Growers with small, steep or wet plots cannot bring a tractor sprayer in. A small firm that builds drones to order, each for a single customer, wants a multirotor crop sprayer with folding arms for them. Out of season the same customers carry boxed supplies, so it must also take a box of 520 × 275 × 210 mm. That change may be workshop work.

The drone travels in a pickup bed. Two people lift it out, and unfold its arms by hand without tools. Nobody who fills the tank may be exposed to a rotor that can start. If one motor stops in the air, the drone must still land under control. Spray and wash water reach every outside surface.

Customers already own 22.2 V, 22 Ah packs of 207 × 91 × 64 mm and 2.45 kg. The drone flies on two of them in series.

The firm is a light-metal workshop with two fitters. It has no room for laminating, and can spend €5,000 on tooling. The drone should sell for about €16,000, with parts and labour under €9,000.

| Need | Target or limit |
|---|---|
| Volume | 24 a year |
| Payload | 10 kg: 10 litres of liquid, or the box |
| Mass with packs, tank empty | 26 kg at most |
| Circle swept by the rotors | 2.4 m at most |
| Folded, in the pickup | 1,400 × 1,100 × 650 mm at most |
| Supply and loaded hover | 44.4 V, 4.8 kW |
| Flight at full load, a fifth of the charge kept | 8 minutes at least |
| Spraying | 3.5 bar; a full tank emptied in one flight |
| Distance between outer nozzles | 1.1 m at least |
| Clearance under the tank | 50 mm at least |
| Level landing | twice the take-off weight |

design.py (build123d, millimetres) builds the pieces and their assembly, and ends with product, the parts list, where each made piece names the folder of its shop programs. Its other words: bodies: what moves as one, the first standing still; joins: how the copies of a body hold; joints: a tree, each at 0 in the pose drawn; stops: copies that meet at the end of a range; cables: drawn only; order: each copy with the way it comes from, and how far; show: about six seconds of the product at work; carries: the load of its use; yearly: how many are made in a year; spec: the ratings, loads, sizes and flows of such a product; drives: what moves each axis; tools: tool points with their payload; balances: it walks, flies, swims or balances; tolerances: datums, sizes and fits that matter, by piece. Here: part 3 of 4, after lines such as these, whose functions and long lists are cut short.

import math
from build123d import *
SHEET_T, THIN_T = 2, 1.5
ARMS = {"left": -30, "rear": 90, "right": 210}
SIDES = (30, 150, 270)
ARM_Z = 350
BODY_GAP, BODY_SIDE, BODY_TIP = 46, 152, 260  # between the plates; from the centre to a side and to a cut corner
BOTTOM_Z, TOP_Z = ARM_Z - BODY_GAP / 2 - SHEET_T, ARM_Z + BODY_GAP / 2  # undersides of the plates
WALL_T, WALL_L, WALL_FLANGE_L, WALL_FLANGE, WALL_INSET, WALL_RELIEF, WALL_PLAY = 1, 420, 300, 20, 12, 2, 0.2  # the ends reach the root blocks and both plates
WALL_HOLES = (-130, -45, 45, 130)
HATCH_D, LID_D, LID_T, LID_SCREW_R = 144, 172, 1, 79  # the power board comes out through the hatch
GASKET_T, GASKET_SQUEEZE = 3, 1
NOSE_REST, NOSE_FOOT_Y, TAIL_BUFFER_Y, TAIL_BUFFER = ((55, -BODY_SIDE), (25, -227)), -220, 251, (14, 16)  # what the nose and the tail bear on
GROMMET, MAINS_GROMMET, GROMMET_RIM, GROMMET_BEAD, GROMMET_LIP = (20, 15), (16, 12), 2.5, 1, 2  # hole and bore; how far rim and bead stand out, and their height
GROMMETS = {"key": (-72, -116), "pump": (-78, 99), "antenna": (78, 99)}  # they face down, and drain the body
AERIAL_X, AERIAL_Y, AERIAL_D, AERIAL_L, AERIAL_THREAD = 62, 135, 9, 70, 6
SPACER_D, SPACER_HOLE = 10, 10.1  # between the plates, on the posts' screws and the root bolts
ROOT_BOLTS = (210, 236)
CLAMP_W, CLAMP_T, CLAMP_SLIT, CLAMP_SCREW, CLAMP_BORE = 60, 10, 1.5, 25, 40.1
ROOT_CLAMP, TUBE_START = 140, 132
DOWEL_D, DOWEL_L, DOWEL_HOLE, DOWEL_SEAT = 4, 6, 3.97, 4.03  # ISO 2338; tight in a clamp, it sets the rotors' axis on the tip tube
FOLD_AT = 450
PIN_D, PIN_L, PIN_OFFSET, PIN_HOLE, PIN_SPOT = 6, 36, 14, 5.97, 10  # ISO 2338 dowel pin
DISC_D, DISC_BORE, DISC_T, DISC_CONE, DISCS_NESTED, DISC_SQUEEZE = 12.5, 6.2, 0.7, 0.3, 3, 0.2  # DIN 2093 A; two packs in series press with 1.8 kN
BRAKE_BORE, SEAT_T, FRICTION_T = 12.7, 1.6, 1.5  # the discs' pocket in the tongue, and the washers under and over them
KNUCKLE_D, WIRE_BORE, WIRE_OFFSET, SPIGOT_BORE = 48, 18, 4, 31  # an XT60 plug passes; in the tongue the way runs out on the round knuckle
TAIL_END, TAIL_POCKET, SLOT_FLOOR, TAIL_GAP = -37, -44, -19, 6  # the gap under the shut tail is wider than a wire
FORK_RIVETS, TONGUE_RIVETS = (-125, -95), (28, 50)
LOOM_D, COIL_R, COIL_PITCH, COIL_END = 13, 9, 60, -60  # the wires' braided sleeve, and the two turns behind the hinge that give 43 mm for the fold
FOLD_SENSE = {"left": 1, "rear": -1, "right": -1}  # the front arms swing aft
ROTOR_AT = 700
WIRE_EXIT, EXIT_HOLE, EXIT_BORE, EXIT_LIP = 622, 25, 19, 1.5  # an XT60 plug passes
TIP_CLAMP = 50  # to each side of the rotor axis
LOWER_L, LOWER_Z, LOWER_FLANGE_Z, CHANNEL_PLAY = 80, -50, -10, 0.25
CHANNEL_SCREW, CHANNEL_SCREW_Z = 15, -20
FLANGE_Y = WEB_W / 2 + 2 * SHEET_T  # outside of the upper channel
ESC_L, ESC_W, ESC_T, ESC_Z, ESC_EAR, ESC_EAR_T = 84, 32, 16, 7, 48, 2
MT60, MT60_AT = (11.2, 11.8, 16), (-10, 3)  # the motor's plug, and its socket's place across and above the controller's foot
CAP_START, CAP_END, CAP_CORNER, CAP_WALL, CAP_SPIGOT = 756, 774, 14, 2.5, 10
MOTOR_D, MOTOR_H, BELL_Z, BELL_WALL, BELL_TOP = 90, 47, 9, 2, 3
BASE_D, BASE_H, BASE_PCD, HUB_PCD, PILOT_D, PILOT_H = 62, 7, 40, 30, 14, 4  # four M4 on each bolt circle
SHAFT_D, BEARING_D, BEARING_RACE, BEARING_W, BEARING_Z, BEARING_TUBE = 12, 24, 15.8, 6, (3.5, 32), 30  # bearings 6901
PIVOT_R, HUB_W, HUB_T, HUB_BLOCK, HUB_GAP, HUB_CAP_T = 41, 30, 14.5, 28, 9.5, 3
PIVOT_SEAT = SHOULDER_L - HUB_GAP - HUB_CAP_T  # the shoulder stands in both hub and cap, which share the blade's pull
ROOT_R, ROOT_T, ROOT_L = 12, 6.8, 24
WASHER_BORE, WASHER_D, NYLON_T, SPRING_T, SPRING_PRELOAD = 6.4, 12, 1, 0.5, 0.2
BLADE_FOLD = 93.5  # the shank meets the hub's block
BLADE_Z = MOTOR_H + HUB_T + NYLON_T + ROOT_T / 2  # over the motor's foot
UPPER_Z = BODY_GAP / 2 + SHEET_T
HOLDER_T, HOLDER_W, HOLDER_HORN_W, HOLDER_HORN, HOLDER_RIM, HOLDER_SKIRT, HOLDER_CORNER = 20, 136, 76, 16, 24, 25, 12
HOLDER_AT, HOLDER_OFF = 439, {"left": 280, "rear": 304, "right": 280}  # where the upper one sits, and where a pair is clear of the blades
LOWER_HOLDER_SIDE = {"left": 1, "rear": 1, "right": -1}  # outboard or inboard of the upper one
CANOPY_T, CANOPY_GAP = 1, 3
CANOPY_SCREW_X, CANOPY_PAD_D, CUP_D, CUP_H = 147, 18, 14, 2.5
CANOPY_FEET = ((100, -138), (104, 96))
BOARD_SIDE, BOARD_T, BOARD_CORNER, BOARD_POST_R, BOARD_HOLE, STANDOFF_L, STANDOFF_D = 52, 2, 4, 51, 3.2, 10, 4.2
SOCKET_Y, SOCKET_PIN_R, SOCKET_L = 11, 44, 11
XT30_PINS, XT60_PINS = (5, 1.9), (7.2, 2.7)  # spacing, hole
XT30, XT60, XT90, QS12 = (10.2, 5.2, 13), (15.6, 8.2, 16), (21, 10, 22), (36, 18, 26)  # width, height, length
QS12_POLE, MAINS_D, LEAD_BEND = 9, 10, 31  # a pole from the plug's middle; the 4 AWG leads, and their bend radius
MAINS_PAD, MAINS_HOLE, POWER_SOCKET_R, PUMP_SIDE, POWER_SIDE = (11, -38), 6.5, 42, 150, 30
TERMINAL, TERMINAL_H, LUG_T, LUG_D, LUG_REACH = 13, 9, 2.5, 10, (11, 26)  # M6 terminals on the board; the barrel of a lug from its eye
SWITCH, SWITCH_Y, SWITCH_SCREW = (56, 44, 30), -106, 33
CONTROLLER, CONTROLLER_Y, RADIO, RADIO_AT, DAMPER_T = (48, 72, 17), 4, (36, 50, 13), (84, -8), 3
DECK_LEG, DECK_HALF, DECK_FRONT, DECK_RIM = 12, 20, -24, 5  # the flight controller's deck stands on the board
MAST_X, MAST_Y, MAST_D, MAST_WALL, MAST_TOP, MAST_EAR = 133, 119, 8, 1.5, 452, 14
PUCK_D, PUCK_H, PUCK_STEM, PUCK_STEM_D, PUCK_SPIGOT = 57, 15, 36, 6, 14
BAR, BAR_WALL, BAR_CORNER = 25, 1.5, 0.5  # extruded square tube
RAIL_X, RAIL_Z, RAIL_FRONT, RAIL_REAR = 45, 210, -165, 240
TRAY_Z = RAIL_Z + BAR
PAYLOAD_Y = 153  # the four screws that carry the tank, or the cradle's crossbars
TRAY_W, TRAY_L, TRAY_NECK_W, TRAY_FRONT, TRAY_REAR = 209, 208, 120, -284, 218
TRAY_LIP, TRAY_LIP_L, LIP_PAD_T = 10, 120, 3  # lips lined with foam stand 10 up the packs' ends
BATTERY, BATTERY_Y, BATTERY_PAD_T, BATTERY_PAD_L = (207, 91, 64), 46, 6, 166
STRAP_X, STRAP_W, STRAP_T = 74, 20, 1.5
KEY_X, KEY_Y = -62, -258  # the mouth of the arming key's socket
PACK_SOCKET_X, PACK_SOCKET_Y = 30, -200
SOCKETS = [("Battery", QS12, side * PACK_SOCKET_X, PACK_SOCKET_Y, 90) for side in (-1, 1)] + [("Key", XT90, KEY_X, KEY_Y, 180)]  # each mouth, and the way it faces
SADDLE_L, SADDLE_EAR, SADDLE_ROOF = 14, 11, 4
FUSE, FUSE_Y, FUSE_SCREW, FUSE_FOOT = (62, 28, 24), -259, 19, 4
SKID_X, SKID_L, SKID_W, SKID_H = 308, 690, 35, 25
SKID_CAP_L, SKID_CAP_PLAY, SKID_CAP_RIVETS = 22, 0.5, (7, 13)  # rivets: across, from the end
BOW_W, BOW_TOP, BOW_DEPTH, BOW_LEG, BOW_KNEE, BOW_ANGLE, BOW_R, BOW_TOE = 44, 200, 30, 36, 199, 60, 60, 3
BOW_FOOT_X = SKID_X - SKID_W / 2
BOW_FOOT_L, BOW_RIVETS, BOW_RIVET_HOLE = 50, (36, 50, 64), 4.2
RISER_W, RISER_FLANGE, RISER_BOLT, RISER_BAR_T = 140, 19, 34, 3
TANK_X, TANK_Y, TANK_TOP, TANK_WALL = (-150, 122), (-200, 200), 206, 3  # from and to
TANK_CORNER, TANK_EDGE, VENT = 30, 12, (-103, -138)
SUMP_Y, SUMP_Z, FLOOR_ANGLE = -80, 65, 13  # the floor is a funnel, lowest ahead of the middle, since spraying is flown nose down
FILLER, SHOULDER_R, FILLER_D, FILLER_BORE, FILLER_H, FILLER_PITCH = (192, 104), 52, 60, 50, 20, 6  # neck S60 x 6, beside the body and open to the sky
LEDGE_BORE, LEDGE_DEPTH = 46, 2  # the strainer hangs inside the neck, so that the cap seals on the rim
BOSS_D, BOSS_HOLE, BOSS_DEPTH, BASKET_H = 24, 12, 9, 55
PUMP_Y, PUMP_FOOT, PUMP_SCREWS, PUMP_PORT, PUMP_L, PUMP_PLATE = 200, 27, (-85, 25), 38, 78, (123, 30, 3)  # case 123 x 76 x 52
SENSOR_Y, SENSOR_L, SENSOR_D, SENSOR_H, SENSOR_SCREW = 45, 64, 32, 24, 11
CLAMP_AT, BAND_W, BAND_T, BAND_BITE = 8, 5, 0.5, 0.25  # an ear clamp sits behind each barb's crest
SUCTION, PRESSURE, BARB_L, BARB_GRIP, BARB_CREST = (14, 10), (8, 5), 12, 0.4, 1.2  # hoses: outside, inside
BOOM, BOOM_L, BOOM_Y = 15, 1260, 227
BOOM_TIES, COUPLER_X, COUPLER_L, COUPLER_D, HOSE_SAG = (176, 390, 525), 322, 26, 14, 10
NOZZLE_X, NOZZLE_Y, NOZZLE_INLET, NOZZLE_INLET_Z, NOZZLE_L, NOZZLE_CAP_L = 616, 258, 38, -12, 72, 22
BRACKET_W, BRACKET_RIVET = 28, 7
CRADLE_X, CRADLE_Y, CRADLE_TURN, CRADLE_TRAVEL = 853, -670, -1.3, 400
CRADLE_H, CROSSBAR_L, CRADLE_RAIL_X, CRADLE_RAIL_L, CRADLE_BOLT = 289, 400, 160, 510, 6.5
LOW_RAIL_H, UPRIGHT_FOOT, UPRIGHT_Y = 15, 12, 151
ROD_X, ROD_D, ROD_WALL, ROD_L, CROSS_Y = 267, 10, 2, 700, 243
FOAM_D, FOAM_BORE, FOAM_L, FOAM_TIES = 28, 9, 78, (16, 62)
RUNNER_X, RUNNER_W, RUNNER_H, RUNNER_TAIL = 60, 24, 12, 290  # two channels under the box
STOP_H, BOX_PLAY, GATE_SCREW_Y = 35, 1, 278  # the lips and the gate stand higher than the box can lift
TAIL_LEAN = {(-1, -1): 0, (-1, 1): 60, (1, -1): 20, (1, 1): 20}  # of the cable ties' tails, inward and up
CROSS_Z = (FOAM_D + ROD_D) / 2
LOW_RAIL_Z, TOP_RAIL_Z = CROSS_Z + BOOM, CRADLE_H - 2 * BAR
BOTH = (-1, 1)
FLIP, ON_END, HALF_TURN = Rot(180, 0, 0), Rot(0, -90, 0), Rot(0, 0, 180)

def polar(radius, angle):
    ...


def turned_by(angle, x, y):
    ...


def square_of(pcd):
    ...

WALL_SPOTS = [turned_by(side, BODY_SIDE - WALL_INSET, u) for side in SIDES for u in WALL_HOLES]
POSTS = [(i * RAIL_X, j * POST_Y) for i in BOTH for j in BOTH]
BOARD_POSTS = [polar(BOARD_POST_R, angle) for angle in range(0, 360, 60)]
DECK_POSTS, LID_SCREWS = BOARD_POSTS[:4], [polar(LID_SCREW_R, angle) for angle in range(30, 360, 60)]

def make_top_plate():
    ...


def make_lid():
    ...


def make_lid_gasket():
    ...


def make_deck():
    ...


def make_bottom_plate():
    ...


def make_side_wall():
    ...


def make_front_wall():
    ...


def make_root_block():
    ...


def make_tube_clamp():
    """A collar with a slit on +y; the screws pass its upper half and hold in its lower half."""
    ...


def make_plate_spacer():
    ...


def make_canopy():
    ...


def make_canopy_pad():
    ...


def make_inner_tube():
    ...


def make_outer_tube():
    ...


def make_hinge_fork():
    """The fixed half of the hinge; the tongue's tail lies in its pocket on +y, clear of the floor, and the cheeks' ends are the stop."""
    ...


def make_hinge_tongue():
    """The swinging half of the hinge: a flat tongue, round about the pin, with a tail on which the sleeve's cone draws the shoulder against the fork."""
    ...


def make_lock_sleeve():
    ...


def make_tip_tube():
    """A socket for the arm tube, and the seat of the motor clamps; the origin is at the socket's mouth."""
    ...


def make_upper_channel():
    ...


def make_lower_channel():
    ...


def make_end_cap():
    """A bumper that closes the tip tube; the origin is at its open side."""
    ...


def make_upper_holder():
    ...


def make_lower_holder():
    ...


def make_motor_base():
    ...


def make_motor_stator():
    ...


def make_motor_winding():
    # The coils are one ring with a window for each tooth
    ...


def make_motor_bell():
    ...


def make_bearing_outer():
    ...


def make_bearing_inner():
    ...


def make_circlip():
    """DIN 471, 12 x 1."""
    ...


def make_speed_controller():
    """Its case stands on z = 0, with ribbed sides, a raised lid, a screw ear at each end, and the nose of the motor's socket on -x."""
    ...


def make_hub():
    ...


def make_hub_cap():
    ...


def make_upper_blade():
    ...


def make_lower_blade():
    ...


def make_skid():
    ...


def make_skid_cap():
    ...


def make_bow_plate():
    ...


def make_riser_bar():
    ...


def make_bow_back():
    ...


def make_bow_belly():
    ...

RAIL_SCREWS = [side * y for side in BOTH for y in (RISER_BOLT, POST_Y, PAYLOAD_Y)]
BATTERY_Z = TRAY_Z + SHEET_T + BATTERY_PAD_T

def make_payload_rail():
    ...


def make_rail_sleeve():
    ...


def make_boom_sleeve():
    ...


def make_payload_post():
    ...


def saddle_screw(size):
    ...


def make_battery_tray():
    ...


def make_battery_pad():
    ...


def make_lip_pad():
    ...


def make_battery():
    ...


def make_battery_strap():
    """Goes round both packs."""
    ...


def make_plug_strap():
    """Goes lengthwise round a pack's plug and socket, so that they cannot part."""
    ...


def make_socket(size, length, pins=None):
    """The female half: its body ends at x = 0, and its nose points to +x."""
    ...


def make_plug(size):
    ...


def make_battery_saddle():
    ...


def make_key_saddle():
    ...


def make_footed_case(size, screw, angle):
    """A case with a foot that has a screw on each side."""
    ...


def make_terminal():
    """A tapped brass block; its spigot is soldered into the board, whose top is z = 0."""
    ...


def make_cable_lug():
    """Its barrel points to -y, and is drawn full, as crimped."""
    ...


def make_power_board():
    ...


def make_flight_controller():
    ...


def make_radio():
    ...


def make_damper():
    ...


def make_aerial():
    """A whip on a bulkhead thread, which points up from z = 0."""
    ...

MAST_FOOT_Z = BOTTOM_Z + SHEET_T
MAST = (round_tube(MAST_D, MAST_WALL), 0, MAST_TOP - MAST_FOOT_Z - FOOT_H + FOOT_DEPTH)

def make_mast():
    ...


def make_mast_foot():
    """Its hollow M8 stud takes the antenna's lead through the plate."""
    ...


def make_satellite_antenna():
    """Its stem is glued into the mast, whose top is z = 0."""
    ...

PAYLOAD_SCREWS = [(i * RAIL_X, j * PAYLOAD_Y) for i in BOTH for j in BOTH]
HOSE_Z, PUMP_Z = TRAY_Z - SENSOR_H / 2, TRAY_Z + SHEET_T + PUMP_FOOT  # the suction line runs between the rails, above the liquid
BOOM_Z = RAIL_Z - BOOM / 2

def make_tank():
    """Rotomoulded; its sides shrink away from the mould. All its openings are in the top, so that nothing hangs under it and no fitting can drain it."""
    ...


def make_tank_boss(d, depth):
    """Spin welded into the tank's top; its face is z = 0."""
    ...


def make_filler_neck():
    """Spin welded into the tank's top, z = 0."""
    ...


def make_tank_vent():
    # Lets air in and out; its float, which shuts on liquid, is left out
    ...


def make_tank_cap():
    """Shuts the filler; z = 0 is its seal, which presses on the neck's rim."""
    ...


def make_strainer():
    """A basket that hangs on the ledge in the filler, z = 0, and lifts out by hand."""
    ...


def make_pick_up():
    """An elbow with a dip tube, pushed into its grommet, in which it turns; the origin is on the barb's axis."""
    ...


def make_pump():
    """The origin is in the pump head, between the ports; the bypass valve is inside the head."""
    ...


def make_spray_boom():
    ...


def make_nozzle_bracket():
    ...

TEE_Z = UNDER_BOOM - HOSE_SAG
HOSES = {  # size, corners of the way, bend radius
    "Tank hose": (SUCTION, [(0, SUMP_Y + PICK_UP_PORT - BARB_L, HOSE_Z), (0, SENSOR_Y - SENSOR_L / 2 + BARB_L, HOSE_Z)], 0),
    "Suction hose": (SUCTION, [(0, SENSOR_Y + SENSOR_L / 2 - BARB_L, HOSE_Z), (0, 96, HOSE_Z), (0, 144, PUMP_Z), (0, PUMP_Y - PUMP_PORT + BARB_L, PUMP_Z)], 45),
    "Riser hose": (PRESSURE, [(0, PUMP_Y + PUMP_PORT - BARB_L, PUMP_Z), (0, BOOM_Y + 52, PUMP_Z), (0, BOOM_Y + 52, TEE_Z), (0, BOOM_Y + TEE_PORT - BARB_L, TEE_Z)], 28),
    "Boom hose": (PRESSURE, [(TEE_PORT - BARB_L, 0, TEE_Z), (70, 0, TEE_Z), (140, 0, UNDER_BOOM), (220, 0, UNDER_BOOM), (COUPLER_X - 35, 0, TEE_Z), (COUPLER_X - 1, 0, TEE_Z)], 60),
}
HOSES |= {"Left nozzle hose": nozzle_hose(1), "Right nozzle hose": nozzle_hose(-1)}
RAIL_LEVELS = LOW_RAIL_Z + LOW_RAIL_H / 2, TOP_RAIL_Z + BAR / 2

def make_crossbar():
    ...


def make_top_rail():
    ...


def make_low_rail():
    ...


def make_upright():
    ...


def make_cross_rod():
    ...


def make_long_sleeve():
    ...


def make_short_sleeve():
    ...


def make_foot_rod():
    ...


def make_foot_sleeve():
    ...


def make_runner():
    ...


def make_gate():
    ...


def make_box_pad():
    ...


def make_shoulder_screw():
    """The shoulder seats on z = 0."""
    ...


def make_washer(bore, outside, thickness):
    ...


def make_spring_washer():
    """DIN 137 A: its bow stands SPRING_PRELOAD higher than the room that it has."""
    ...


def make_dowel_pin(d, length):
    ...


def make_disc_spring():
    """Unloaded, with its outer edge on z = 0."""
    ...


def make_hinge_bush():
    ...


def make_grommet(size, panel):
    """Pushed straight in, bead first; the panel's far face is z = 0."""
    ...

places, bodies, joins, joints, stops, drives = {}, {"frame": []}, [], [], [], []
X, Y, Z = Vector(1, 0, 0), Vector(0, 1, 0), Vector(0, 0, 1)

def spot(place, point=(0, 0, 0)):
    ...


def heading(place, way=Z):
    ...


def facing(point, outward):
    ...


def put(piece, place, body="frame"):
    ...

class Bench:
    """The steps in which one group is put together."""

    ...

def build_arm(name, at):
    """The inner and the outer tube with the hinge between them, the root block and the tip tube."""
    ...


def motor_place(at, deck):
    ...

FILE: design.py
def build_drive(name, at, deck):
    """A motor on its channel."""
    rotor, outer, seat = f"{name} {deck} rotor", f"{name} arm", motor_place(at, deck)
    drive, axis = Bench(f"{name} {deck} drive", outer), at * Pos(ROTOR_AT, 0)
    channel = drive.fit(f"{deck.capitalize()} channel", axis)
    if deck == "upper":
        for d, x, z in ((3, ESC_EAR, ESC_Z), (4, CHANNEL_SCREW, CHANNEL_SCREW_Z)):
            drive.fit(f"Clinch nut M{d}", *[axis * facing((i * x, j * (FLANGE_Y - SHEET_T), z), -j * Y) for i in BOTH for j in BOTH], travel=10, join=("press", channel))
    fixed = [put(piece, seat, outer) for piece in ("Motor base", "Motor stator", "Motor winding")] + [put("Bearing outer ring", seat * Pos(0, 0, z), outer) for z in BEARING_Z]
    turning = [put("Motor bell", seat, rotor), put("Motor circlip", seat * Pos(0, 0, BEARING_Z[0] - 1), rotor)] + [put("Bearing inner ring", seat * Pos(0, 0, z), rotor) for z in BEARING_Z]
    drive.steps.append({"put": fixed + turning, "from": heading(seat), "travel": 60})
    drive.fit("Screw M4x8", *[seat * Pos(*hole, -SHEET_T) * FLIP for hole in square_of(BASE_PCD)])
    joints.append({"name": rotor, "type": "hinge", "on": outer, "moves": rotor, "at": spot(seat), "axis": heading(seat, -Z)})
    drives.append({"joint": rotor, "by": [fixed[1], turning[0]], "rated": 3.5, "peak": 5.7, "speed": 4200 * 6})  # 0.095 N m an ampere, at 37 and 60 A
    return drive


def fit_tip(bench, name, at):
    outer, axis, tube = f"{name} arm", at * Pos(ROTOR_AT, 0), f"Tip tube-{list(ARMS).index(name) + 1}"
    for side in BOTH:
        clamp = bench.fit("Tube clamp", axis * Pos(side * TIP_CLAMP, 0), way=X, travel=130, body=outer, join=("clamp", tube))
        bench.fit("Clamp dowel", axis * Pos(side * TIP_CLAMP, 0, BODY_GAP / 2 - DOWEL_L), travel=10, body=outer, join=("press", clamp))
    bench.mount(build_drive(name, at, "upper"), Z, 80)
    bench.fit("Screw M4x40", *[axis * Pos(i * TIP_CLAMP, j * CLAMP_SCREW, UPPER_Z) for i in BOTH for j in BOTH], body=outer)
    bench.mount(build_drive(name, at, "lower"), -Z, 60)
    bench.fit("Screw M4x8", *[axis * facing((i * CHANNEL_SCREW, j * (FLANGE_Y + CHANNEL_PLAY + SHEET_T), CHANNEL_SCREW_Z), j * Y) for i in BOTH for j in BOTH], travel=20, body=outer)
    flanks = [axis * Location(Plane((0, side * FLANGE_Y, ESC_Z), X, side * Y)) for side in BOTH]
    controllers = bench.fit("Speed controller", *flanks, travel=40, body=outer)
    bench.fit("Screw M3x6", *[flank * Pos(side * ESC_EAR, 0, ESC_EAR_T) for flank in flanks for side in BOTH], travel=30, body=outer)
    for flank, controller in zip(flanks, controllers):
        bench.fit("Motor plug", flank * Pos(-ESC_L / 2, *MT60_AT) * Rot(0, 0, 180), way=X, travel=12, body=outer, join=("press", controller))
    bench.fit("End cap", at * Pos(CAP_START, 0), way=X, travel=30, body=outer, join=("glue", tube))


def fit_propeller(bench, name, at, deck):
    rotor, seat = f"{name} {deck} rotor", motor_place(at, deck) * Pos(0, 0, MOTOR_H) * Rot(0, 0, 90)
    propeller = Bench(f"{name} {deck} propeller", rotor)
    hub = propeller.fit("Hub", seat)
    pivots = [seat * Pos(side * PIVOT_R, 0, HUB_T) for side in BOTH]
    propeller.fit("Blade washer", *pivots, travel=20)
    blades = []
    for side in BOTH:
        place = at * Pos(ROTOR_AT, side * PIVOT_R, UPPER_Z + BLADE_Z if deck == "upper" else LOWER_Z - BLADE_Z) * Rot(0, 0, side * (90 + BLADE_FOLD))
        joint = f"{name} {deck} blade {1 + (side > 0)}"
        blades.append((joint, propeller.fit(f"{deck.capitalize()} blade", place, way=Z if deck == "upper" else -Z, travel=30, body=joint), place, side))
    washers = propeller.fit("Blade washer", *[pivot * Pos(0, 0, NYLON_T + ROOT_T) for pivot in pivots], travel=20)
    propeller.fit("Spring washer", *[pivot * Pos(0, 0, 2 * NYLON_T + ROOT_T - SPRING_PRELOAD) for pivot in pivots], travel=20)
    propeller.fit("Hub cap", seat * Pos(0, 0, HUB_T + HUB_GAP), travel=20)
    propeller.fit("Shoulder screw", *[pivot * Pos(0, 0, -PIVOT_SEAT) for pivot in pivots], travel=35)
    for (joint, blade, place, side), washer in zip(blades, washers if deck == "upper" else washers[::-1]):
        joints.append({"name": joint, "type": "hinge", "on": rotor, "moves": joint, "at": spot(place), "axis": [0, 0, -side], "range": [0, 2 * BLADE_FOLD], "holds_by": [washer, blade]})
        stops.extend({"joint": joint, "at": angle, "between": [blade, hub]} for angle in (0, 2 * BLADE_FOLD))
    bench.mount(propeller, heading(seat), 40)
    bench.fit("Hub screw", *[seat * Pos(*hole, HUB_T + HUB_GAP + HUB_CAP_T) for hole in square_of(HUB_PCD)], travel=40, body=rotor)


def holder_travel(name):
    return HOLDER_AT + min(0, LOWER_HOLDER_SIDE[name]) * HOLDER_T - HOLDER_OFF[name]


def fit_holders(bench, name, at):
    """Each is pushed on the inner tube, and then outward over the blades' tips; the outboard one goes first."""
    side, travel = LOWER_HOLDER_SIDE[name], holder_travel(name)
    pair = [("upper", at * Pos(HOLDER_AT, 0)), ("lower", at * Pos(HOLDER_AT + side * HOLDER_T, 0) * FLIP)][::-side]
    for (deck, place), after in zip(pair, ({"after": {f"{name} {pair[1][0]} holder": travel}}, {})):
        joint = f"{name} {deck} holder"
        holder = put(f"{deck.capitalize()} holder", place, joint)
        bench.steps.append({"put": [holder], "path": [list(Vector(heading(place, -X)) * travel), list(Vector(heading(place)) * 60)]})
        # Once past the blades, the holder is pulled off the tube by its notch and stays on the ground; the joint is the first of these two moves
        joints.append({"name": joint, "type": "slide", "on": "frame", "moves": joint, "at": spot(place), "axis": heading(place, -X), "range": [0, travel], "loose": True, **after})


BOARD_Z = BOTTOM_Z + STANDOFF_L
BOARD_TOP, FLOOR_Z, ROOF_Z = BOARD_Z + BOARD_T, BOTTOM_Z + SHEET_T, TOP_Z + SHEET_T
DECK_TOP, RADIO_PLACE = BOARD_TOP + DECK_LEG + SHEET_T, Rot(0, 0, POWER_SIDE) * Pos(*RADIO_AT, FLOOR_Z)

ARM_PLACES = {name: Rot(0, 0, angle) * Pos(0, 0, ARM_Z) for name, angle in ARMS.items()}


def fit_electronics(bench):
    """All of it goes in through the hatch, once the controllers' plugs have been drawn through the arms; the lid shuts it."""
    board = Bench("board")
    bare = board.fit("Power board", Pos(0, 0, BOARD_Z))
    mouths = [Rot(0, 0, angle) * Pos(BOARD_SIDE, side * SOCKET_Y, BOARD_TOP) for angle in ARMS.values() for side in BOTH]
    pump_mouth = Rot(0, 0, PUMP_SIDE) * Pos(BOARD_SIDE, 0, BOARD_TOP)
    terminals = [Pos(side * MAINS_PAD[0], MAINS_PAD[1], BOARD_TOP) for side in BOTH]
    sockets = board.fit("Drive socket", *mouths, travel=15, join=("solder", bare))
    pump_socket = board.fit("Pump socket", pump_mouth, travel=15, join=("solder", bare))
    board.fit("Board terminal", *terminals, travel=15, join=("solder", bare))
    bench.mount(board, Z, 70)
    bench.fit("Screw M3x6", *[Pos(*post, BOARD_TOP) for post in BOARD_POSTS if post not in DECK_POSTS])
    bench.fit("Deck leg", *[Pos(*post, BOARD_TOP) for post in DECK_POSTS])
    bench.fit("Cable lug", *[terminal * Pos(0, 0, TERMINAL_H) for terminal in terminals])
    bench.fit("Screw M6x8", *[terminal * Pos(0, 0, TERMINAL_H + LUG_T) for terminal in terminals])
    for mouth, socket in zip(mouths, sockets):
        bench.fit("Drive plug", mouth, path=[12 * X, 15 * Z, -20 * X, 50 * Z], join=("press", socket))  # plugs are held by their sprung contacts, here and elsewhere
    bench.fit("Pump plug", pump_mouth, path=[8 * X, 18 * Z, -20 * X, 50 * Z], join=("press", pump_socket))
    deck = bench.fit("Deck", Pos(0, 0, BOARD_TOP + DECK_LEG), travel=50)
    bench.fit("Screw M3x6", *[Pos(*post, DECK_TOP) for post in DECK_POSTS])
    damper = bench.fit("Damper", Pos(0, CONTROLLER_Y, DECK_TOP), travel=40, join=("glue", deck))
    bench.fit("Flight controller", Pos(0, CONTROLLER_Y, DECK_TOP + DAMPER_T), travel=40, join=("glue", damper))
    lid_z = ROOF_Z + GASKET_T - GASKET_SQUEEZE
    bench.fit("Lid gasket", Pos(0, 0, ROOF_Z), travel=10)
    bench.fit("Lid", Pos(0, 0, lid_z), travel=20)
    bench.fit("Screw M4x8", *[Pos(*hole, lid_z + LID_T) for hole in LID_SCREWS], travel=20)


def build_airframe():
    frame = Bench("airframe")
    bottom = frame.fit("Bottom plate", Pos(0, 0, BOTTOM_Z))
    frame.fit("Standoff", *[Pos(*post, BOTTOM_Z) for post in BOARD_POSTS], way=-Z, travel=15, join=("press", bottom))
    for angle in SIDES:
        wall, at = Bench(f"wall {angle}"), Rot(0, 0, angle) * Pos(BODY_SIDE, 0, ARM_Z)
        channel = wall.fit("Front wall" if angle == SIDES[2] else "Side wall", at)
        wall.fit("Clinch nut M4", *[at * Pos(-WALL_INSET, u, BODY_GAP / 2 - WALL_T) * FLIP for u in WALL_HOLES], travel=10, join=("press", channel))
        frame.mount(wall, Z, 60)
    frame.fit("Wall rivet", *[Pos(*hole, BOTTOM_Z) * FLIP for hole in WALL_SPOTS], travel=15)
    frame.fit("Plate grommet", *[Pos(*hole, BOTTOM_Z) for hole in GROMMETS.values()], travel=15)
    frame.fit("Wall grommet", *[facing((side * MAINS_PAD[0], WALL_T - BODY_SIDE, ARM_Z), -Y) for side in BOTH], travel=15)
    frame.fit("Main switch", Pos(0, SWITCH_Y, FLOOR_Z), travel=50)
    frame.fit("Screw M3x12", *[Pos(side * SWITCH_SCREW, SWITCH_Y, FLOOR_Z + FUSE_FOOT) for side in BOTH], travel=40)
    frame.fit("Lock nut M3", *[Pos(side * SWITCH_SCREW, SWITCH_Y, BOTTOM_Z) * FLIP for side in BOTH], travel=12)
    damper = frame.fit("Damper", RADIO_PLACE, travel=20, join=("glue", bottom))
    frame.fit("Radio", RADIO_PLACE * Pos(0, 0, DAMPER_T), travel=30, join=("glue", damper))
    frame.fit("Aerial", *[Pos(side * AERIAL_X, AERIAL_Y, BOTTOM_Z) for side in BOTH], way=-Z, travel=20)
    frame.fit("Aerial nut", *[Pos(side * AERIAL_X, AERIAL_Y, BOTTOM_Z + SHEET_T) for side in BOTH], travel=20)
    foot = frame.fit("Mast foot", Pos(MAST_X, MAST_Y, MAST_FOOT_Z), travel=30)
    frame.fit("Washer M8", Pos(MAST_X, MAST_Y, BOTTOM_Z) * FLIP, travel=20)
    frame.fit("Thin nut M8", Pos(MAST_X, MAST_Y, BOTTOM_Z - 1.6) * FLIP, travel=20)

    clamps = [at * Pos(ROOT_CLAMP, 0) for at in ARM_PLACES.values()]
    for name, at in ARM_PLACES.items():
        frame.mount(build_arm(name, at), Z, 70)
    frame.fit("Screw M4x8", *[clamp * FLIP * Pos(0, side * CLAMP_SCREW, UPPER_Z) for clamp in clamps for side in BOTH], travel=20)
    frame.fit("Plate spacer", *[Pos(*post, BOTTOM_Z + SHEET_T) for post in POSTS])

    lid = Bench("top plate")
    top = lid.fit("Top plate", Pos(0, 0, TOP_Z))
    nuts = LID_SCREWS + [(side * CANOPY_SCREW_X, 0) for side in BOTH]
    lid.fit("Clinch nut M4", *[Pos(*nut, TOP_Z) * FLIP for nut in nuts], travel=10, join=("press", top))
    frame.mount(lid, Z, 30)
    frame.fit("Screw M4x8", *[Pos(*hole, ROOF_Z) for hole in WALL_SPOTS], travel=20)
    frame.fit("Screw M4x40", *[clamp * Pos(0, side * CLAMP_SCREW, UPPER_Z) for clamp in clamps for side in BOTH])
    bolts = [at * Pos(station, 0) for at in ARM_PLACES.values() for station in ROOT_BOLTS]
    frame.fit("Root bolt", *[bolt * Pos(0, 0, UPPER_Z) for bolt in bolts])  # the reamer is first run through the clamped plates and spacer, to bring their holes in line
    frame.fit("Lock nut M5", *[bolt * FLIP * Pos(0, 0, UPPER_Z) for bolt in bolts], travel=20)
    frame.fit("Payload post", *[Pos(*post, TRAY_Z + SHEET_T) for post in POSTS], way=-Z, travel=20)
    frame.fit("Screw M5x60", *[Pos(*post, ROOF_Z) for post in POSTS])
    frame.fit("Rubber foot", Pos(0, NOSE_FOOT_Y, ROOF_Z) * FLIP, way=-Z, travel=10, join=("glue", top))
    frame.fit("Tail buffer", Pos(0, TAIL_BUFFER_Y, ROOF_Z), travel=20, join=("glue", top))
    mast = frame.fit("Mast", Pos(MAST_X, MAST_Y, MAST_TOP - MAST[2]) * ON_END, way=X, join=("glue", foot))
    frame.fit("Satellite antenna", Pos(MAST_X, MAST_Y, MAST_TOP), travel=30, join=("glue", mast))
    return frame


def build_bow():
    """The arch is TIG welded along its four corners. Rivets set each skid on it; then its heels and feet are welded to the skid all round."""
    bow = Bench("landing gear")
    faces = [Rot(0, 0, angle) * Pos(0, SHEET_T - BOW_W / 2) for angle in (0, 180)]
    belly = bow.fit("Bow belly", Location())
    plates = bow.fit("Bow plate", *faces, way=-Y, travel=30, join=("weld", belly))
    bow.fit("Bow back", Location(), travel=180, join=("weld", *plates))
    for side in BOTH:
        skid, at = Bench(f"skid {side:+}"), Pos(side * SKID_X, 0, SKID_H / 2) * Rot(0, 0, side * 90)
        skid.fit("Skid", at, join=("weld", *plates))
        ends = [at * Rot(0, 0, angle) * Pos(SKID_L / 2, 0) for angle in (0, 180)]
        skid.fit("Skid cap", *ends, way=X, travel=30)
        skid.fit("Rivet", *[end * Pos(-SKID_CAP_RIVETS[1], across * SKID_CAP_RIVETS[0], SKID_H / 2) for end in ends for across in BOTH], travel=15)
        bow.mount(skid, side * X, 50)
        bow.fit("Rivet", *[facing((side * (BOW_FOOT_X - SHEET_T), j * y, SKID_H / 2), -side * X) for j in BOTH for y in BOW_RIVETS], travel=15)
    return bow


def build_boom():
    boom, at = Bench("boom"), Pos(0, BOOM_Y, BOOM_Z)
    boom.fit("Spray boom", at)
    boom.fit("Boom sleeve", *[Pos(side * RAIL_X, BOOM_Y, RAIL_Z - BOOM + BAR_WALL) * ON_END for side in BOTH], way=X, travel=20)
    for side in BOTH:
        boom.fit("Nozzle bracket", Pos(side * NOZZLE_X, BOOM_Y, RAIL_Z), travel=20)
        boom.fit("Rivet", *[Pos(side * NOZZLE_X + j * BRACKET_RIVET, BOOM_Y, RAIL_Z + SHEET_T) for j in BOTH], travel=15)
        stud = Pos(side * NOZZLE_X, NOZZLE_Y, RAIL_Z) * Rot(0, 0, 90 - 90 * side)
        nozzle = boom.fit("Nozzle body", stud, way=-Z, travel=30)
        boom.fit("Thin nut M8", stud * Pos(0, 0, SHEET_T), travel=20)
        boom.fit("Nozzle tip", stud * Pos(0, 0, -NOZZLE_L), way=-Z, travel=20)
    return boom


def fit_tank(bench, pick_up):
    """The tank is lifted over its pick-up, which a finger steadies through the tray, and hung under the rails."""
    tank, rim = Bench("tank"), Pos(*FILLER, TANK_TOP + FILLER_H)
    shell = tank.fit("Tank", Location())
    tank.fit("Tank boss", *[Pos(*screw, RAIL_Z) for screw in PAYLOAD_SCREWS], travel=20, join=("weld", shell))
    tank.fit("Vent boss", Pos(*VENT, RAIL_Z), travel=20, join=("weld", shell))
    neck = tank.fit("Filler neck", Pos(*FILLER, TANK_TOP), travel=20, join=("weld", shell))
    tank.fit("Tank vent", Pos(*VENT, RAIL_Z), travel=20)
    tank.fit("Tank grommet", Pos(0, SUMP_Y, TANK_TOP - TANK_WALL), travel=15, join=("press", pick_up))
    tank.fit("Strainer", rim * Pos(0, 0, -LEDGE_DEPTH), travel=BASKET_H + 10, join=("rests", neck))
    tank.fit("Tank cap", rim, travel=25)
    bench.mount(tank, -Z, 170)
    bench.fit("Screw M5x35", *[Pos(*screw, TRAY_Z + SHEET_T) for screw in PAYLOAD_SCREWS], travel=40)


def fit_payload(bench):
    tray = Bench("tray")
    tray.fit("Payload rail", *[Pos(side * RAIL_X, 0, RAIL_Z + BAR / 2) * Rot(0, 0, 90) for side in BOTH])
    tray.fit("Rail sleeve", *[Pos(side * RAIL_X, y, RAIL_Z + BAR_WALL) * ON_END for side in BOTH for y in RAIL_SCREWS], way=X, travel=30)
    plate = tray.fit("Battery tray", Pos(0, 0, TRAY_Z))
    tray.fit("Clinch nut M4", *[Pos(x, PUMP_Y, TRAY_Z) * FLIP for x in PUMP_SCREWS], travel=10, join=("press", plate))
    pump = tray.fit("Pump", Pos(0, PUMP_Y, PUMP_Z))
    tray.fit("Screw M4x8", *[Pos(x, PUMP_Y, TRAY_Z + SHEET_T + PUMP_PLATE[2]) for x in PUMP_SCREWS], travel=60)
    sensor = tray.fit("Flow sensor", Pos(0, SENSOR_Y, HOSE_Z), way=-Z)
    tray.fit("Screw M3x6", *[Pos(side * SENSOR_SCREW, SENSOR_Y, TRAY_Z + SHEET_T) for side in BOTH], travel=20)
    hose = tray.fit("Tank hose", Location(), way=-Y, travel=20, join=("press", sensor))
    pick_up = tray.fit("Pick-up", Pos(0, SUMP_Y, HOSE_Z), way=-Y, travel=20, join=("press", hose))
    clamp_hose(tray, hose, "Tank hose", (0, -1))
    tray.mount(build_bow(), -Z, 60)
    bolts = [Pos(i * RAIL_X, j * RISER_BOLT) for i in BOTH for j in BOTH]
    tray.fit("Screw M5x40", *[bolt * Pos(0, 0, TRAY_Z + SHEET_T) for bolt in bolts])
    bar_z = RAIL_Z - SHEET_T - RISER_BAR_T
    tray.fit("Riser bar", *[Pos(0, 0, bar_z) * Rot(0, 0, angle) for angle in (0, 180)], way=-Z, travel=20)
    tray.fit("Lock nut M5", *[bolt * Pos(0, 0, bar_z) * FLIP for bolt in bolts], travel=20)

    def screw_down(length, height, feet):
        tray.fit(f"Screw M3x{length}", *[foot * Pos(0, 0, height) for foot in feet], travel=30)
        tray.fit("Lock nut M3", *[foot * Pos(0, 0, -SHEET_T) * FLIP for foot in feet], travel=12)

    mouths, sockets = [Pos(x, y, TRAY_Z + SHEET_T) * Rot(0, 0, angle) for *_, x, y, angle in SOCKETS], []
    for (kind, size, *_), mouth, length in zip(SOCKETS, mouths, (30, 30, 25)):
        piece, place = ("Battery plug", mouth * HALF_TURN) if kind == "Battery" else ("Key socket", mouth)  # the packs carry the female halves, so that no live pin lies bare
        sockets.append(tray.fit(piece, place, travel=20))
        tray.fit(f"{kind} saddle", mouth * Pos(-size[2] / 2, 0), travel=25, join=("glue", sockets[-1]))
        screw_down(length, size[1] + SADDLE_ROOF, [mouth * Pos(-size[2] / 2, side * saddle_screw(size)) for side in BOTH])
    tray.fit("Main fuse", Pos(0, FUSE_Y, TRAY_Z + SHEET_T), travel=30)
    screw_down(12, FUSE_FOOT, [Pos(0, FUSE_Y + side * FUSE_SCREW, TRAY_Z + SHEET_T) for side in BOTH])
    bench.mount(tray, -Z, 60)
    bench.fit("Screw M5x40", *[Pos(*post, RAIL_Z) * FLIP for post in POSTS], travel=45)
    fit_tank(bench, pick_up)
    bench.mount(build_boom(), -Z, 40)
    bench.fit("Screw M4x50", *[Pos(side * RAIL_X, BOOM_Y, RAIL_Z - BOOM) * FLIP for side in BOTH], travel=55)
    bench.fit("Lock nut M4", *[Pos(side * RAIL_X, BOOM_Y, TRAY_Z) for side in BOTH], travel=13)
    fit_hoses(bench, sensor, pump)
    bench.fit("Battery pad", Pos(0, 0, TRAY_Z + SHEET_T), travel=10, join=("glue", plate))
    bench.fit("Lip pad", *[Location(Plane((side * (TRAY_W / 2 + SHEET_T), 0, BATTERY_Z), -side * Y, -side * X)) for side in BOTH], travel=10, join=("glue", plate))
    packs = [bench.fit("Battery", Pos(0, side * BATTERY_Y, BATTERY_Z), path=[(TRAY_LIP + 1) * Z, side * 230 * X]) for side in BOTH]
    bench.fit("Battery strap", *[Pos(side * STRAP_X, 0, TRAY_Z) for side in BOTH], in_place="threaded", join=("tie", plate, *packs))  # closed by hook and loop
    for side, mouth, socket in zip(BOTH, mouths, sockets):
        pack_half = bench.fit("Battery socket", mouth * HALF_TURN, path=[-14 * X, 10 * Z, side * 300 * Y], join=("press", socket))
        bench.fit("Plug strap", Pos(side * PACK_SOCKET_X, PACK_SOCKET_Y, TRAY_Z), in_place="threaded", join=("tie", plate, socket, pack_half))  # opened by hand for every filling
    bench.fit("Arming key", mouths[2], way=X, travel=30, join=("press", sockets[2]))  # placed here with its neighbours; in the workshop the pack plugs are joined after the canopy is on, and the key goes in last, since it turns the switch on


def clamp_hose(bench, name, piece, ends):
    """Pinches an ear clamp on each of the ends, 0 or -1, of a hose's way."""
    size, way, _ = HOSES[piece]
    for end in ends:
        inward = (Vector(way[-2 if end else 1]) - Vector(way[end])).normalized()
        seat = Plane(Vector(way[end]) + inward * (BARB_L - CLAMP_AT), -Z if abs(inward.X) > 0.5 else X, inward)
        bench.fit(f"Ear clamp {size[0]}", Location(seat), in_place="threaded", join=("clamp", name))


def fit_hoses(bench, sensor, pump):
    def hose(piece, *ends, at=Location(), barbs=()):
        name = bench.fit(piece, at, in_place="threaded", join=("press", *ends))  # bent into place, and pushed over its barbs or into its fitting
        clamp_hose(bench, name, piece, barbs)

    tee = bench.fit("Boom tee", Pos(0, BOOM_Y, TEE_Z), way=Y)
    hose("Suction hose", sensor, pump, barbs=(0, -1))
    hose("Riser hose", pump, tee, barbs=[0])
    for side, piece, nozzle in ((-1, "Right nozzle hose", "Nozzle body-1"), (1, "Left nozzle hose", "Nozzle body-2")):
        coupler = bench.fit("Hose coupler", Pos(side * COUPLER_X, BOOM_Y, TEE_Z), way=-Z)
        hose("Boom hose", tee, coupler, at=Pos(0, BOOM_Y) * Rot(0, 0, 90 - 90 * side))
        hose(piece, coupler, nozzle, barbs=[-1])
        for x in BOOM_TIES:
            bench.fit("Boom tie", Pos(side * x, BOOM_Y, BOOM_Z), in_place="tied", join=("tie", "Spray boom-1"))


def fit_canopy(bench):
    lid, base = Bench("canopy"), ROOF_Z + CANOPY_GAP
    canopy = lid.fit("Canopy", Pos(0, 0, base))
    lid.fit("Canopy pad", *[Pos(side * CANOPY_SCREW_X, 0, ROOF_Z) for side in BOTH], way=-Z, travel=10, join=("glue", canopy))
    lid.fit("Rubber foot", *[Pos(side * x, y, base) for x, y in CANOPY_FEET for side in BOTH], way=-Z, travel=10, join=("glue", canopy))
    bench.mount(lid, Z, 80)
    bench.fit("Cup washer", *[Pos(side * CANOPY_SCREW_X, 0, base + CANOPY_T) for side in BOTH], travel=20)
    bench.fit("Canopy screw", *[Pos(side * CANOPY_SCREW_X, 0, base + CANOPY_T + CUP_H) for side in BOTH], travel=20)


def build_cradle():
    """Takes the place of the bow and the tank: the tank's four M5 x 35 screws go through the rails into the crossbars' clinch nuts. No lead has to be undone."""
    cradle, at, along = Bench("cradle", "cradle"), Pos(CRADLE_X, CRADLE_Y) * Rot(0, 0, CRADLE_TURN), Rot(0, 0, 90)
    corners = [(i, j) for i in BOTH for j in BOTH]

    def bolt(piece, d, grip, *heads):
        cradle.fit(piece, *heads, travel=grip + 15)
        cradle.fit(f"Lock nut M{d}", *[head * Pos(0, 0, -grip) * FLIP for head in heads], travel=12)

    def sleeves(piece, heads):
        cradle.fit(piece, *[head * Pos(0, 0, -BAR_WALL) * FLIP * ON_END for head in heads], way=-X, travel=50)

    low_bolts = [at * Pos(i * CRADLE_RAIL_X, j * CROSS_Y, LOW_RAIL_Z + LOW_RAIL_H) for i, j in corners]
    side_bolts = [at * facing((i * (CRADLE_RAIL_X - BAR / 2), j * UPRIGHT_Y, z), -i * X) for i, j in corners for z in RAIL_LEVELS]
    top_bolts = [at * Pos(i * CRADLE_RAIL_X, j * (PAYLOAD_Y + CRADLE_BOLT), CRADLE_H) for i, j in corners]
    cradle.fit("Upright", *[at * Location(Plane((i * (CRADLE_RAIL_X + BAR), j * UPRIGHT_Y, 0), Z, i * X)) for i, j in corners], travel=30)
    sleeves("Long sleeve", side_bolts)
    low_rails, _ = [cradle.fit(piece, *[at * Pos(side * CRADLE_RAIL_X, 0, z) * Rot(0, 0, -90 * side) for side in BOTH], way=-Y, travel=40) for piece, z in zip(("Low rail", "Top rail"), RAIL_LEVELS)]
    bolt("Screw M4x60", 4, 2 * BAR, *side_bolts)
    sleeves("Long sleeve", top_bolts)
    for side in BOTH:
        crossbar, top = Bench(f"crossbar {side:+}", "cradle"), at * Pos(0, side * PAYLOAD_Y, CRADLE_H) * Rot(0, 0, 90 - 90 * side)
        tube = crossbar.fit("Crossbar", top * Pos(0, 0, -BAR / 2))
        crossbar.fit("Clinch nut M5", *[top * Pos(i * RAIL_X, 0, -BAR_WALL) * FLIP for i in BOTH], travel=30, join=("press", tube))
        cradle.mount(crossbar, Z, 70)
    bolt("Screw M4x60", 4, 2 * BAR, *top_bolts)
    sleeves("Short sleeve", [head * Pos(0, 0, -LOW_RAIL_H - BOOM) * FLIP for head in low_bolts])
    floor, runners = Bench("cradle floor", "cradle"), []
    cross_rods = floor.fit("Cross rod", *[at * Pos(0, side * CROSS_Y, CROSS_Z + BOOM / 2) for side in BOTH])
    for side in BOTH:
        runners.append(floor.fit("Runner", at * Pos(side * RUNNER_X, 0, LOW_RAIL_Z), travel=30, join=("weld", *cross_rods)))
        floor.fit("Clinch nut M4", at * Pos(side * RUNNER_X, GATE_SCREW_Y, LOW_RAIL_Z) * FLIP, travel=10, join=("press", runners[-1]))
    cradle.mount(floor, -Z, 60)
    bolt("Cradle bolt", 4, LOW_RAIL_H + BOOM, *low_bolts)
    rods = cradle.fit("Foot rod", *[at * Pos(side * ROD_X, 0, FOAM_D / 2) * along for side in BOTH], way=-Z, travel=20)
    bolt("Screw M3x30", 3, BOOM + ROD_D, *[at * Pos(i * ROD_X, j * CROSS_Y, LOW_RAIL_Z) for i, j in corners])
    for side, rail in zip(BOTH, low_rails):
        cradle.fit("Box pad", at * Location(Plane((side * (CRADLE_RAIL_X - BAR / 2), 0, RAIL_LEVELS[0]), Y, -side * X)), travel=20, join=("glue", rail))
    for i, j in corners:
        end = at * Pos(i * ROD_X, j * (ROD_L / 2 + 8 - FOAM_L), FOAM_D / 2) * Rot(0, 0, j * 90)
        sleeve = cradle.fit("Foot sleeve", end, way=X, travel=90, join=("press", rods[i > 0]))
        lean = TAIL_LEAN[i, j] if i * j > 0 else 180 - TAIL_LEAN[i, j]
        cradle.fit("Foot tie", *[end * Pos(x, 0) * Rot(lean, 0, 0) for x in FOAM_TIES], in_place="tied", join=("tie", sleeve))
    cradle.fit("Cargo box", at * Pos(0, 0, LOW_RAIL_Z + THIN_T), way=Y, travel=560, join=("rests", *runners))
    cradle.fit("Gate", at * Pos(0, 0, LOW_RAIL_Z + THIN_T), way=Y, travel=40)
    cradle.fit("Thumb screw", *[at * Pos(side * RUNNER_X, GATE_SCREW_Y, LOW_RAIL_Z + 2 * THIN_T) for side in BOTH], travel=20)
    joints.append({"name": "cradle", "type": "slide", "on": "frame", "moves": "cradle", "at": spot(at), "axis": [1, 0, 0], "range": [0, CRADLE_TRAVEL], "loose": True})
    return cradle


# Screws that end in a tapped hole or a clinch nut are set with medium threadlocker; the others have lock nuts.
line = build_airframe()
fit_payload(line)
for arm_name, arm_place in ARM_PLACES.items():
    fit_tip(line, arm_name, arm_place)
    for rotor_deck in ("upper", "lower"):
        fit_propeller(line, arm_name, arm_place, rotor_deck)
    fit_holders(line, arm_name, arm_place)
fit_electronics(line)
fit_canopy(line)
line.mount(build_cradle(), X, CRADLE_TRAVEL)


# ---------------------------------------------------------------- wiring

def lead(d, colour, corners, at=Location(), outer="frame"):
    """A wire through corners, each rounded from at most four diameters away, or less where its runs are short; beyond the hinge it lies on the body outer."""
    corners = [Vector(corner) for corner in corners]
    runs = [b - a for a, b in zip(corners, corners[1:])]
    turns = [0, *[math.tan(math.radians(max(a.get_angle(b), 2) / 2)) for a, b in zip(runs, runs[1:])], 0]
    points = [(corners[0], runs[0])]
    for i, (before, after) in enumerate(zip(runs, runs[1:]), 1):
        radius = 0.98 * min(before.length / (turns[i - 1] + turns[i]), after.length / (turns[i] + turns[i + 1]))
        setback = min(4 * d, radius * turns[i])
        points += [(corners[i] - before.normalized() * setback, before), (corners[i] + after.normalized() * setback, after)]
    points.append((corners[-1], runs[-1]))
    through = [[outer if point.X > FOLD_AT else "frame", spot(at, point), heading(at, run.normalized())] for point, run in points]
    return {"d": d, "finish": f"{colour} rubber", "through": through}


def controller_edge(angle, across):
    """How far out along an arm the flight controller's case ends."""
    start = Vector(turned_by(angle, 0, across)) - Vector(0, CONTROLLER_Y)
    return min((math.copysign(size / 2, way) - offset) / way for size, way, offset in zip(CONTROLLER, polar(1, angle), start) if abs(way) > 0.01)


def loom_way(name):
    """The middle of an arm's wires: a coil of two turns that clears the rivets' tails, then straight through the hinge, where a braided sleeve keeps them together."""
    rise, y = COIL_PITCH / 4, -FOLD_SENSE[name] * WIRE_OFFSET / 2
    coil = [(FOLD_AT + FORK_RIVETS[1] + (corner - 5.5) * rise, *polar(COIL_R * math.sqrt(2), 90 * corner - 45)) for corner in range(8)]
    return [(coil[0][0] - rise, 0, 0), *coil, (FOLD_AT + COIL_END + rise / 3, y, 0), (FOLD_AT + TAIL_END, y, 0), (FOLD_AT + TONGUE_RIVETS[0], y, 0)]


def arm_wiring(name, at):
    """The upper motor's controller is on +y, the lower one's on -y."""
    outer, esc_end, esc_y, loom = f"{name} arm", ROTOR_AT - ESC_L / 2, FLANGE_Y + MT60_AT[1] + MT60[1] / 2, loom_way(name)
    wires = [lead(LOOM_D, "black", loom[-3:], at, outer)]
    for side in BOTH:
        def way(y, z, shift, end_z):
            passing = [(station, side * (y + SPACER_D / 2 + 1), z) for station in (ROOT_BOLTS[0] - 20, ROOT_BOLTS[1] + 3)]
            return [*passing, *[(x, loom_y + side * y, loom_z + z) for x, loom_y, loom_z in loom], (WIRE_EXIT - 30, side * y, z), (WIRE_EXIT - 3 + shift, side * 7, z),
                    (WIRE_EXIT + 3 + shift, side * (38 - 2 * shift), z), (esc_end - 10, side * esc_y, end_z), (esc_end, side * esc_y, end_z)]

        plug_end, plug_z = BOARD_SIDE + XT60[2], BOARD_TOP + XT60[1] / 2 - ARM_Z
        for pole, colour in ((1, "red"), (-1, "black")):
            pin = side * SOCKET_Y + pole * XT60_PINS[0] / 2
            wires.append(lead(4, colour, [(plug_end, pin, plug_z), (plug_end + 15, pin, plug_z), (TUBE_START - 10, side * 8, pole * 2.1), *way(2.1, pole * 2.1, 0, ESC_Z - side * 8 + pole * 2.1)], at, outer))
        signal_z = DECK_TOP + DAMPER_T + 6 - ARM_Z
        signal = [(controller_edge(ARMS[name], side * 6), side * 6, signal_z), (plug_end + 15, side * 6, signal_z), (TUBE_START - 10, side * 11, 0)]
        wires.append(lead(2, "white", signal + way(4.8, 0, -3.6, ESC_Z - side * 14), at, outer))
        for phase in (-3.2, 0, 3.2):
            y, entry, start = side * (esc_y + phase), side * (15 - phase), esc_end - MT60[2]
            rim, plug_z = ROTOR_AT - math.sqrt((BASE_D / 2) ** 2 - entry ** 2), ESC_Z - side * MT60_AT[0]
            if side > 0:
                turn, z = start - 20 - phase, UPPER_Z + BASE_H / 2 + 1
                corners = [(start, y, plug_z), (turn, y, z), (turn, entry, z)]
            else:
                turn, z = start - 10, LOWER_Z - BASE_H / 2
                corners = [(start, y, plug_z), (turn, y, plug_z), (turn, y, z)]
            wires.append(lead(3, "black", corners + [(rim, entry, z)], at, outer))
    return wires


def battery_wiring():
    """The packs' inner poles meet in the fuse, and their outer poles go through the main switch to the board's terminals."""
    wires, plug_z, pack_z = [], TRAY_Z + SHEET_T + QS12[1] / 2, BATTERY_Z + BATTERY[2] / 2
    pack_end, plug_end, socket_end, lane = BATTERY[0] / 2, PACK_SOCKET_Y + QS12[2], PACK_SOCKET_Y - QS12[2], -BATTERY_Y - 2 * LEAD_BEND
    inner, outer = PACK_SOCKET_X - QS12_POLE, PACK_SOCKET_X + QS12_POLE
    for side, colour in ((-1, "red"), (1, "black")):
        for z, ending in ((pack_z - 6, [(8, lane, plug_z + 2), (inner, plug_end + 10, plug_z), (inner, plug_end, plug_z)]), (pack_z + 6, [(88, lane, pack_z + 6), (outer, plug_end + 18, plug_z + 3), (outer, plug_end, plug_z)])):
            way = [(pack_end, side * BATTERY_Y, z), (pack_end + LEAD_BEND, side * BATTERY_Y, z), (pack_end + LEAD_BEND, lane, z), *ending]
            wires.append(lead(MAINS_D, "black", [(side * out, *rest) for out, *rest in way]))
        x, turn = side * MAINS_PAD[0], socket_end - LEAD_BEND
        wires.append(lead(MAINS_D, "black", [(side * inner, socket_end, plug_z), (side * inner, FUSE_Y + FUSE[1] / 2, plug_z)]))
        wires.append(lead(MAINS_D, colour, [(side * outer, socket_end, plug_z), (side * outer, turn, plug_z), (side * inner, turn, ARM_Z), (x, -BODY_SIDE - 30, ARM_Z),
                                            (x, SWITCH_Y - SWITCH[1] / 2, ARM_Z)]))
        wires.append(lead(MAINS_D, colour, [(x, SWITCH_Y + SWITCH[1] / 2, ARM_Z), (x, MAINS_PAD[1] - LUG_REACH[1], ARM_Z)]))
    key, (x, y) = (KEY_X + XT90[2] - 2, KEY_Y - 5), GROMMETS["key"]
    wires.append(lead(3, "black", [(*key, TRAY_Z + SHEET_T + XT90[1]), (key[0] - 8, key[1], 305), (x, y, 305), (x, y, 340), (-52, y + 12, 340), (-SWITCH[0] / 2, y + 12, 340)]))
    top = DECK_TOP + DAMPER_T + 12
    wires.append(lead(2, "white", [(0, FUSE_Y, TRAY_Z + SHEET_T + FUSE[2]), (0, FUSE_Y, 285), (x + 4, y - 2.5, 300), (x + 4, y - 2.5, 362), (-12, -50, top),
                                   (-12, CONTROLLER_Y - CONTROLLER[1] / 2, top)]))
    return wires


def body_wiring():
    wires, top, rear, half = [], DECK_TOP + DAMPER_T + 12, CONTROLLER_Y + CONTROLLER[1] / 2, CONTROLLER[0] / 2
    _, (pump_x, pump_y), (antenna_x, antenna_y) = GROMMETS.values()

    def to_pump(dx, dy, z, end_y, end_z):
        lane = -PUMP_L - 16 - dx
        return [(pump_x + dx, pump_y + dy, z), (pump_x + dx, pump_y + dy, end_z), (lane, pump_y + 40, end_z), (lane, PUMP_Y + end_y, end_z), (-PUMP_L, PUMP_Y + end_y, end_z)]

    for side, colour in ((1, "red"), (-1, "black")):
        mouth = [(*turned_by(PUMP_SIDE, r, -side * XT30_PINS[0] / 2), BOARD_TOP + XT30[1] / 2) for r in (BOARD_SIDE + XT30[2], BOARD_SIDE + XT30[2] + 20)]
        wires.append(lead(2.5, colour, mouth + to_pump(side * 2, -1, 342, 0, PUMP_Z + side * 3)))
    wires.append(lead(2.5, "white", [(-half, 28, top), (-50, 28, top), *to_pump(0, 3, top, 0, PUMP_Z + 10)]))
    sensor = polar(SENSOR_D / 2, 135)
    wires.append(lead(2.5, "white", [(-half, 34, top), (-44, 34, top), (pump_x + 4.5, pump_y + 2, top), (pump_x + 4.5, pump_y + 2, 300), (-19, pump_y + 2, 300), (-19, pump_y + 2, HOSE_Z),
                                     (-19, SENSOR_Y + 20, HOSE_Z), (sensor[0], SENSOR_Y + sensor[1], HOSE_Z)]))
    power = polar(POWER_SOCKET_R, POWER_SIDE)
    wires.append(lead(3, "black", [(*power, BOARD_TOP), (*power, top), (half, power[1], top)]))
    wires.append(lead(3, "white", [(0, SWITCH_Y + SWITCH[1] / 2, ARM_Z), (0, -66, ARM_Z), (0, -48, top), (0, rear - CONTROLLER[1], top)]))
    wires.append(lead(3.5, "black", [(MAST_X, MAST_Y, MAST_TOP - PUCK_SPIGOT), (MAST_X, MAST_Y, 296), (antenna_x, antenna_y, 296), (antenna_x, antenna_y, top), (44, 34, top), (half, 34, top)]))
    radio_z = DAMPER_T + RADIO[2] / 2
    wires.append(lead(3, "white", [spot(RADIO_PLACE, (0, 0, DAMPER_T + RADIO[2])), (*spot(RADIO_PLACE)[:2], top), (48, 8, top), (half, 8, top)]))
    for side, across in ((-1, [(40, 90)]), (1, [])):
        ends = [spot(RADIO_PLACE, (side * 6 - 8, RADIO[1] / 2 + run, radio_z)) for run in (0, 12)]
        wires.append(lead(2, "black", [*ends, *[(x, y, 368) for x, y in (*across, (side * 58, 100), (side * AERIAL_X, AERIAL_Y))], (side * AERIAL_X, AERIAL_Y, BOTTOM_Z + 8)]))
    return wires


def copies(piece, shape):
    return [place * shape for place in places[piece]]


if __name__ == "__main__":
    assembly = Compound(children=[
        *copies("Top plate", make_top_plate()),  # Top plate
        *copies("Bottom plate", make_bottom_plate()),  # Bottom plate
        *copies("Deck", make_deck()),  # Deck
        *copies("Lid", make_lid()),  # Lid
        *copies("Lid gasket", make_lid_gasket()),  # Lid gasket
        *copies("Side wall", make_side_wall()),  # Side wall
        *copies("Front wall", make_front_wall()),  # Front wall
        *copies("Root block", make_root_block()),  # Root block
        *copies("Tube clamp", make_tube_clamp()),  # Tube clamp
        *copies("Plate spacer", make_plate_spacer()),  # Plate spacer
        *copies("Canopy", make_canopy()),  # Canopy
        *copies("Canopy pad", make_canopy_pad()),  # Canopy pad
        *copies("Inner tube", make_inner_tube()),  # Inner tube
        *copies("Outer tube", make_outer_tube()),  # Outer tube
        *copies("Hinge fork", make_hinge_fork()),  # Hinge fork
        *copies("Hinge tongue", make_hinge_tongue()),  # Hinge tongue

        *copies("Lock sleeve", make_lock_sleeve()),  # Lock sleeve
        *copies("Tip tube", make_tip_tube()),  # Tip tube
        *copies("Upper channel", make_upper_channel()),  # Upper channel
        *copies("Lower channel", make_lower_channel()),  # Lower channel
        *copies("End cap", make_end_cap()),  # End cap
        *copies("Upper holder", make_upper_holder()),  # Upper holder
        *copies("Lower holder", make_lower_holder()),  # Lower holder
        *copies("Hub", make_hub()),  # Hub
        *copies("Hub cap", make_hub_cap()),  # Hub cap
        *copies("Skid", make_skid()),  # Skid
        *copies("Skid cap", make_skid_cap()),  # Skid cap
        *copies("Bow plate", make_bow_plate()),  # Bow plate
        *copies("Bow back", make_bow_back()),  # Bow back
        *copies("Bow belly", make_bow_belly()),  # Bow belly
        *copies("Riser bar", make_riser_bar()),  # Riser bar
        *copies("Payload rail", make_payload_rail()),  # Payload rail
        *copies("Rail sleeve", make_rail_sleeve()),  # Rail sleeve
        *copies("Boom sleeve", make_boom_sleeve()),  # Boom sleeve
        *copies("Payload post", make_payload_post()),  # Payload post
        *copies("Battery tray", make_battery_tray()),  # Battery tray
        *copies("Battery pad", make_battery_pad()),  # Battery pad
        *copies("Lip pad", make_lip_pad()),  # Lip pad
        *copies("Battery saddle", make_battery_saddle()),  # Battery saddle
        *copies("Key saddle", make_key_saddle()),  # Key saddle
        *copies("Power board", make_power_board()),  # Power board
        *copies("Damper", make_damper()),  # Damper
        *copies("Mast", make_mast()),  # Mast
        *copies("Mast foot", make_mast_foot()),  # Mast foot
        *copies("Spray boom", make_spray_boom()),  # Spray boom
        *copies("Nozzle bracket", make_nozzle_bracket()),  # Nozzle bracket
        *copies("Crossbar", make_crossbar()),  # Crossbar
        *copies("Top rail", make_top_rail()),  # Top rail
        *copies("Low rail", make_low_rail()),  # Low rail
        *copies("Upright", make_upright()),  # Upright
        *copies("Cross rod", make_cross_rod()),  # Cross rod
        *copies("Long sleeve", make_long_sleeve()),  # Long sleeve
        *copies("Short sleeve", make_short_sleeve()),  # Short sleeve
        *copies("Foot rod", make_foot_rod()),  # Foot rod
        *copies("Foot sleeve", make_foot_sleeve()),  # Foot sleeve
        *copies("Box pad", make_box_pad()),  # Box pad
        *copies("Runner", make_runner()),  # Runner
        *copies("Gate", make_gate()),  # Gate
        *copies("Motor base", make_motor_base()),  # Motor base
        *copies("Motor stator", make_motor_stator()),  # Motor stator
        *copies("Motor winding", make_motor_winding()),  # Motor winding
        *copies("Motor bell", make_motor_bell()),  # Motor bell
        *copies("Bearing outer ring", make_bearing_outer()),  # Bearing outer ring
        *copies("Bearing inner ring", make_bearing_inner()),  # Bearing inner ring
        *copies("Motor circlip", make_circlip()),  # Motor circlip
        *copies("Speed controller", make_speed_controller()),  # Speed controller
        *copies("Motor plug", make_plug(MT60)),  # Motor plug
        *copies("Upper blade", make_upper_blade()),  # Upper blade
        *copies("Lower blade", make_lower_blade()),  # Lower blade
        *copies("Shoulder screw", make_shoulder_screw()),  # Shoulder screw
        *copies("Blade washer", make_washer(WASHER_BORE, WASHER_D, NYLON_T)),  # Blade washer
        *copies("Spring washer", make_spring_washer()),  # Spring washer
        *copies("Hinge pin", make_dowel_pin(PIN_D, PIN_L)),  # Hinge pin
        *copies("Hinge bush", make_hinge_bush()),  # Hinge bush
        *copies("Disc spring", make_disc_spring()),  # Disc spring
        *copies("Friction washer", make_washer(DISC_BORE, DISC_D, FRICTION_T)),  # Friction washer
        *copies("Clamp dowel", make_dowel_pin(DOWEL_D, DOWEL_L)),  # Clamp dowel
        *copies("Battery", make_battery()),  # Battery
        *copies("Battery strap", make_battery_strap()),  # Battery strap
        *copies("Plug strap", make_plug_strap()),  # Plug strap
        *copies("Battery socket", make_socket(QS12, QS12[2])),  # Battery socket
        *copies("Battery plug", make_plug(QS12)),  # Battery plug
        *copies("Main fuse", make_footed_case(FUSE, FUSE_SCREW, 90)),  # Main fuse
        *copies("Main switch", make_footed_case(SWITCH, SWITCH_SCREW, 0)),  # Main switch
        *copies("Board terminal", make_terminal()),  # Board terminal
        *copies("Cable lug", make_cable_lug()),  # Cable lug
        *copies("Key socket", make_socket(XT90, XT90[2])),  # Key socket
        *copies("Arming key", make_plug(XT90)),  # Arming key
        *copies("Drive socket", make_socket(XT60, SOCKET_L, XT60_PINS)),  # Drive socket
        *copies("Drive plug", make_plug(XT60)),  # Drive plug
        *copies("Pump socket", make_socket(XT30, SOCKET_L, XT30_PINS)),  # Pump socket
        *copies("Pump plug", make_plug(XT30)),  # Pump plug
        *copies("Flight controller", make_flight_controller()),  # Flight controller
        *copies("Radio", make_radio()),  # Radio
        *copies("Aerial", make_aerial()),  # Aerial
        *copies("Satellite antenna", make_satellite_antenna()),  # Satellite antenna
        *copies("Tank", make_tank()),  # Tank
        *copies("Tank boss", make_tank_boss(5, 10)),  # Tank boss
        *copies("Vent boss", make_tank_boss(8, 2 * BOSS_DEPTH)),  # Vent boss
        *copies("Filler neck", make_filler_neck()),  # Filler neck
        *copies("Tank vent", make_tank_vent()),  # Tank vent
        *copies("Tank grommet", make_grommet(GROMMET, TANK_WALL)),  # Tank grommet
        *copies("Pick-up", make_pick_up()),  # Pick-up
        *copies("Tank cap", make_tank_cap()),  # Tank cap
        *copies("Strainer", make_strainer()),  # Strainer
        *copies("Pump", make_pump()),  # Pump
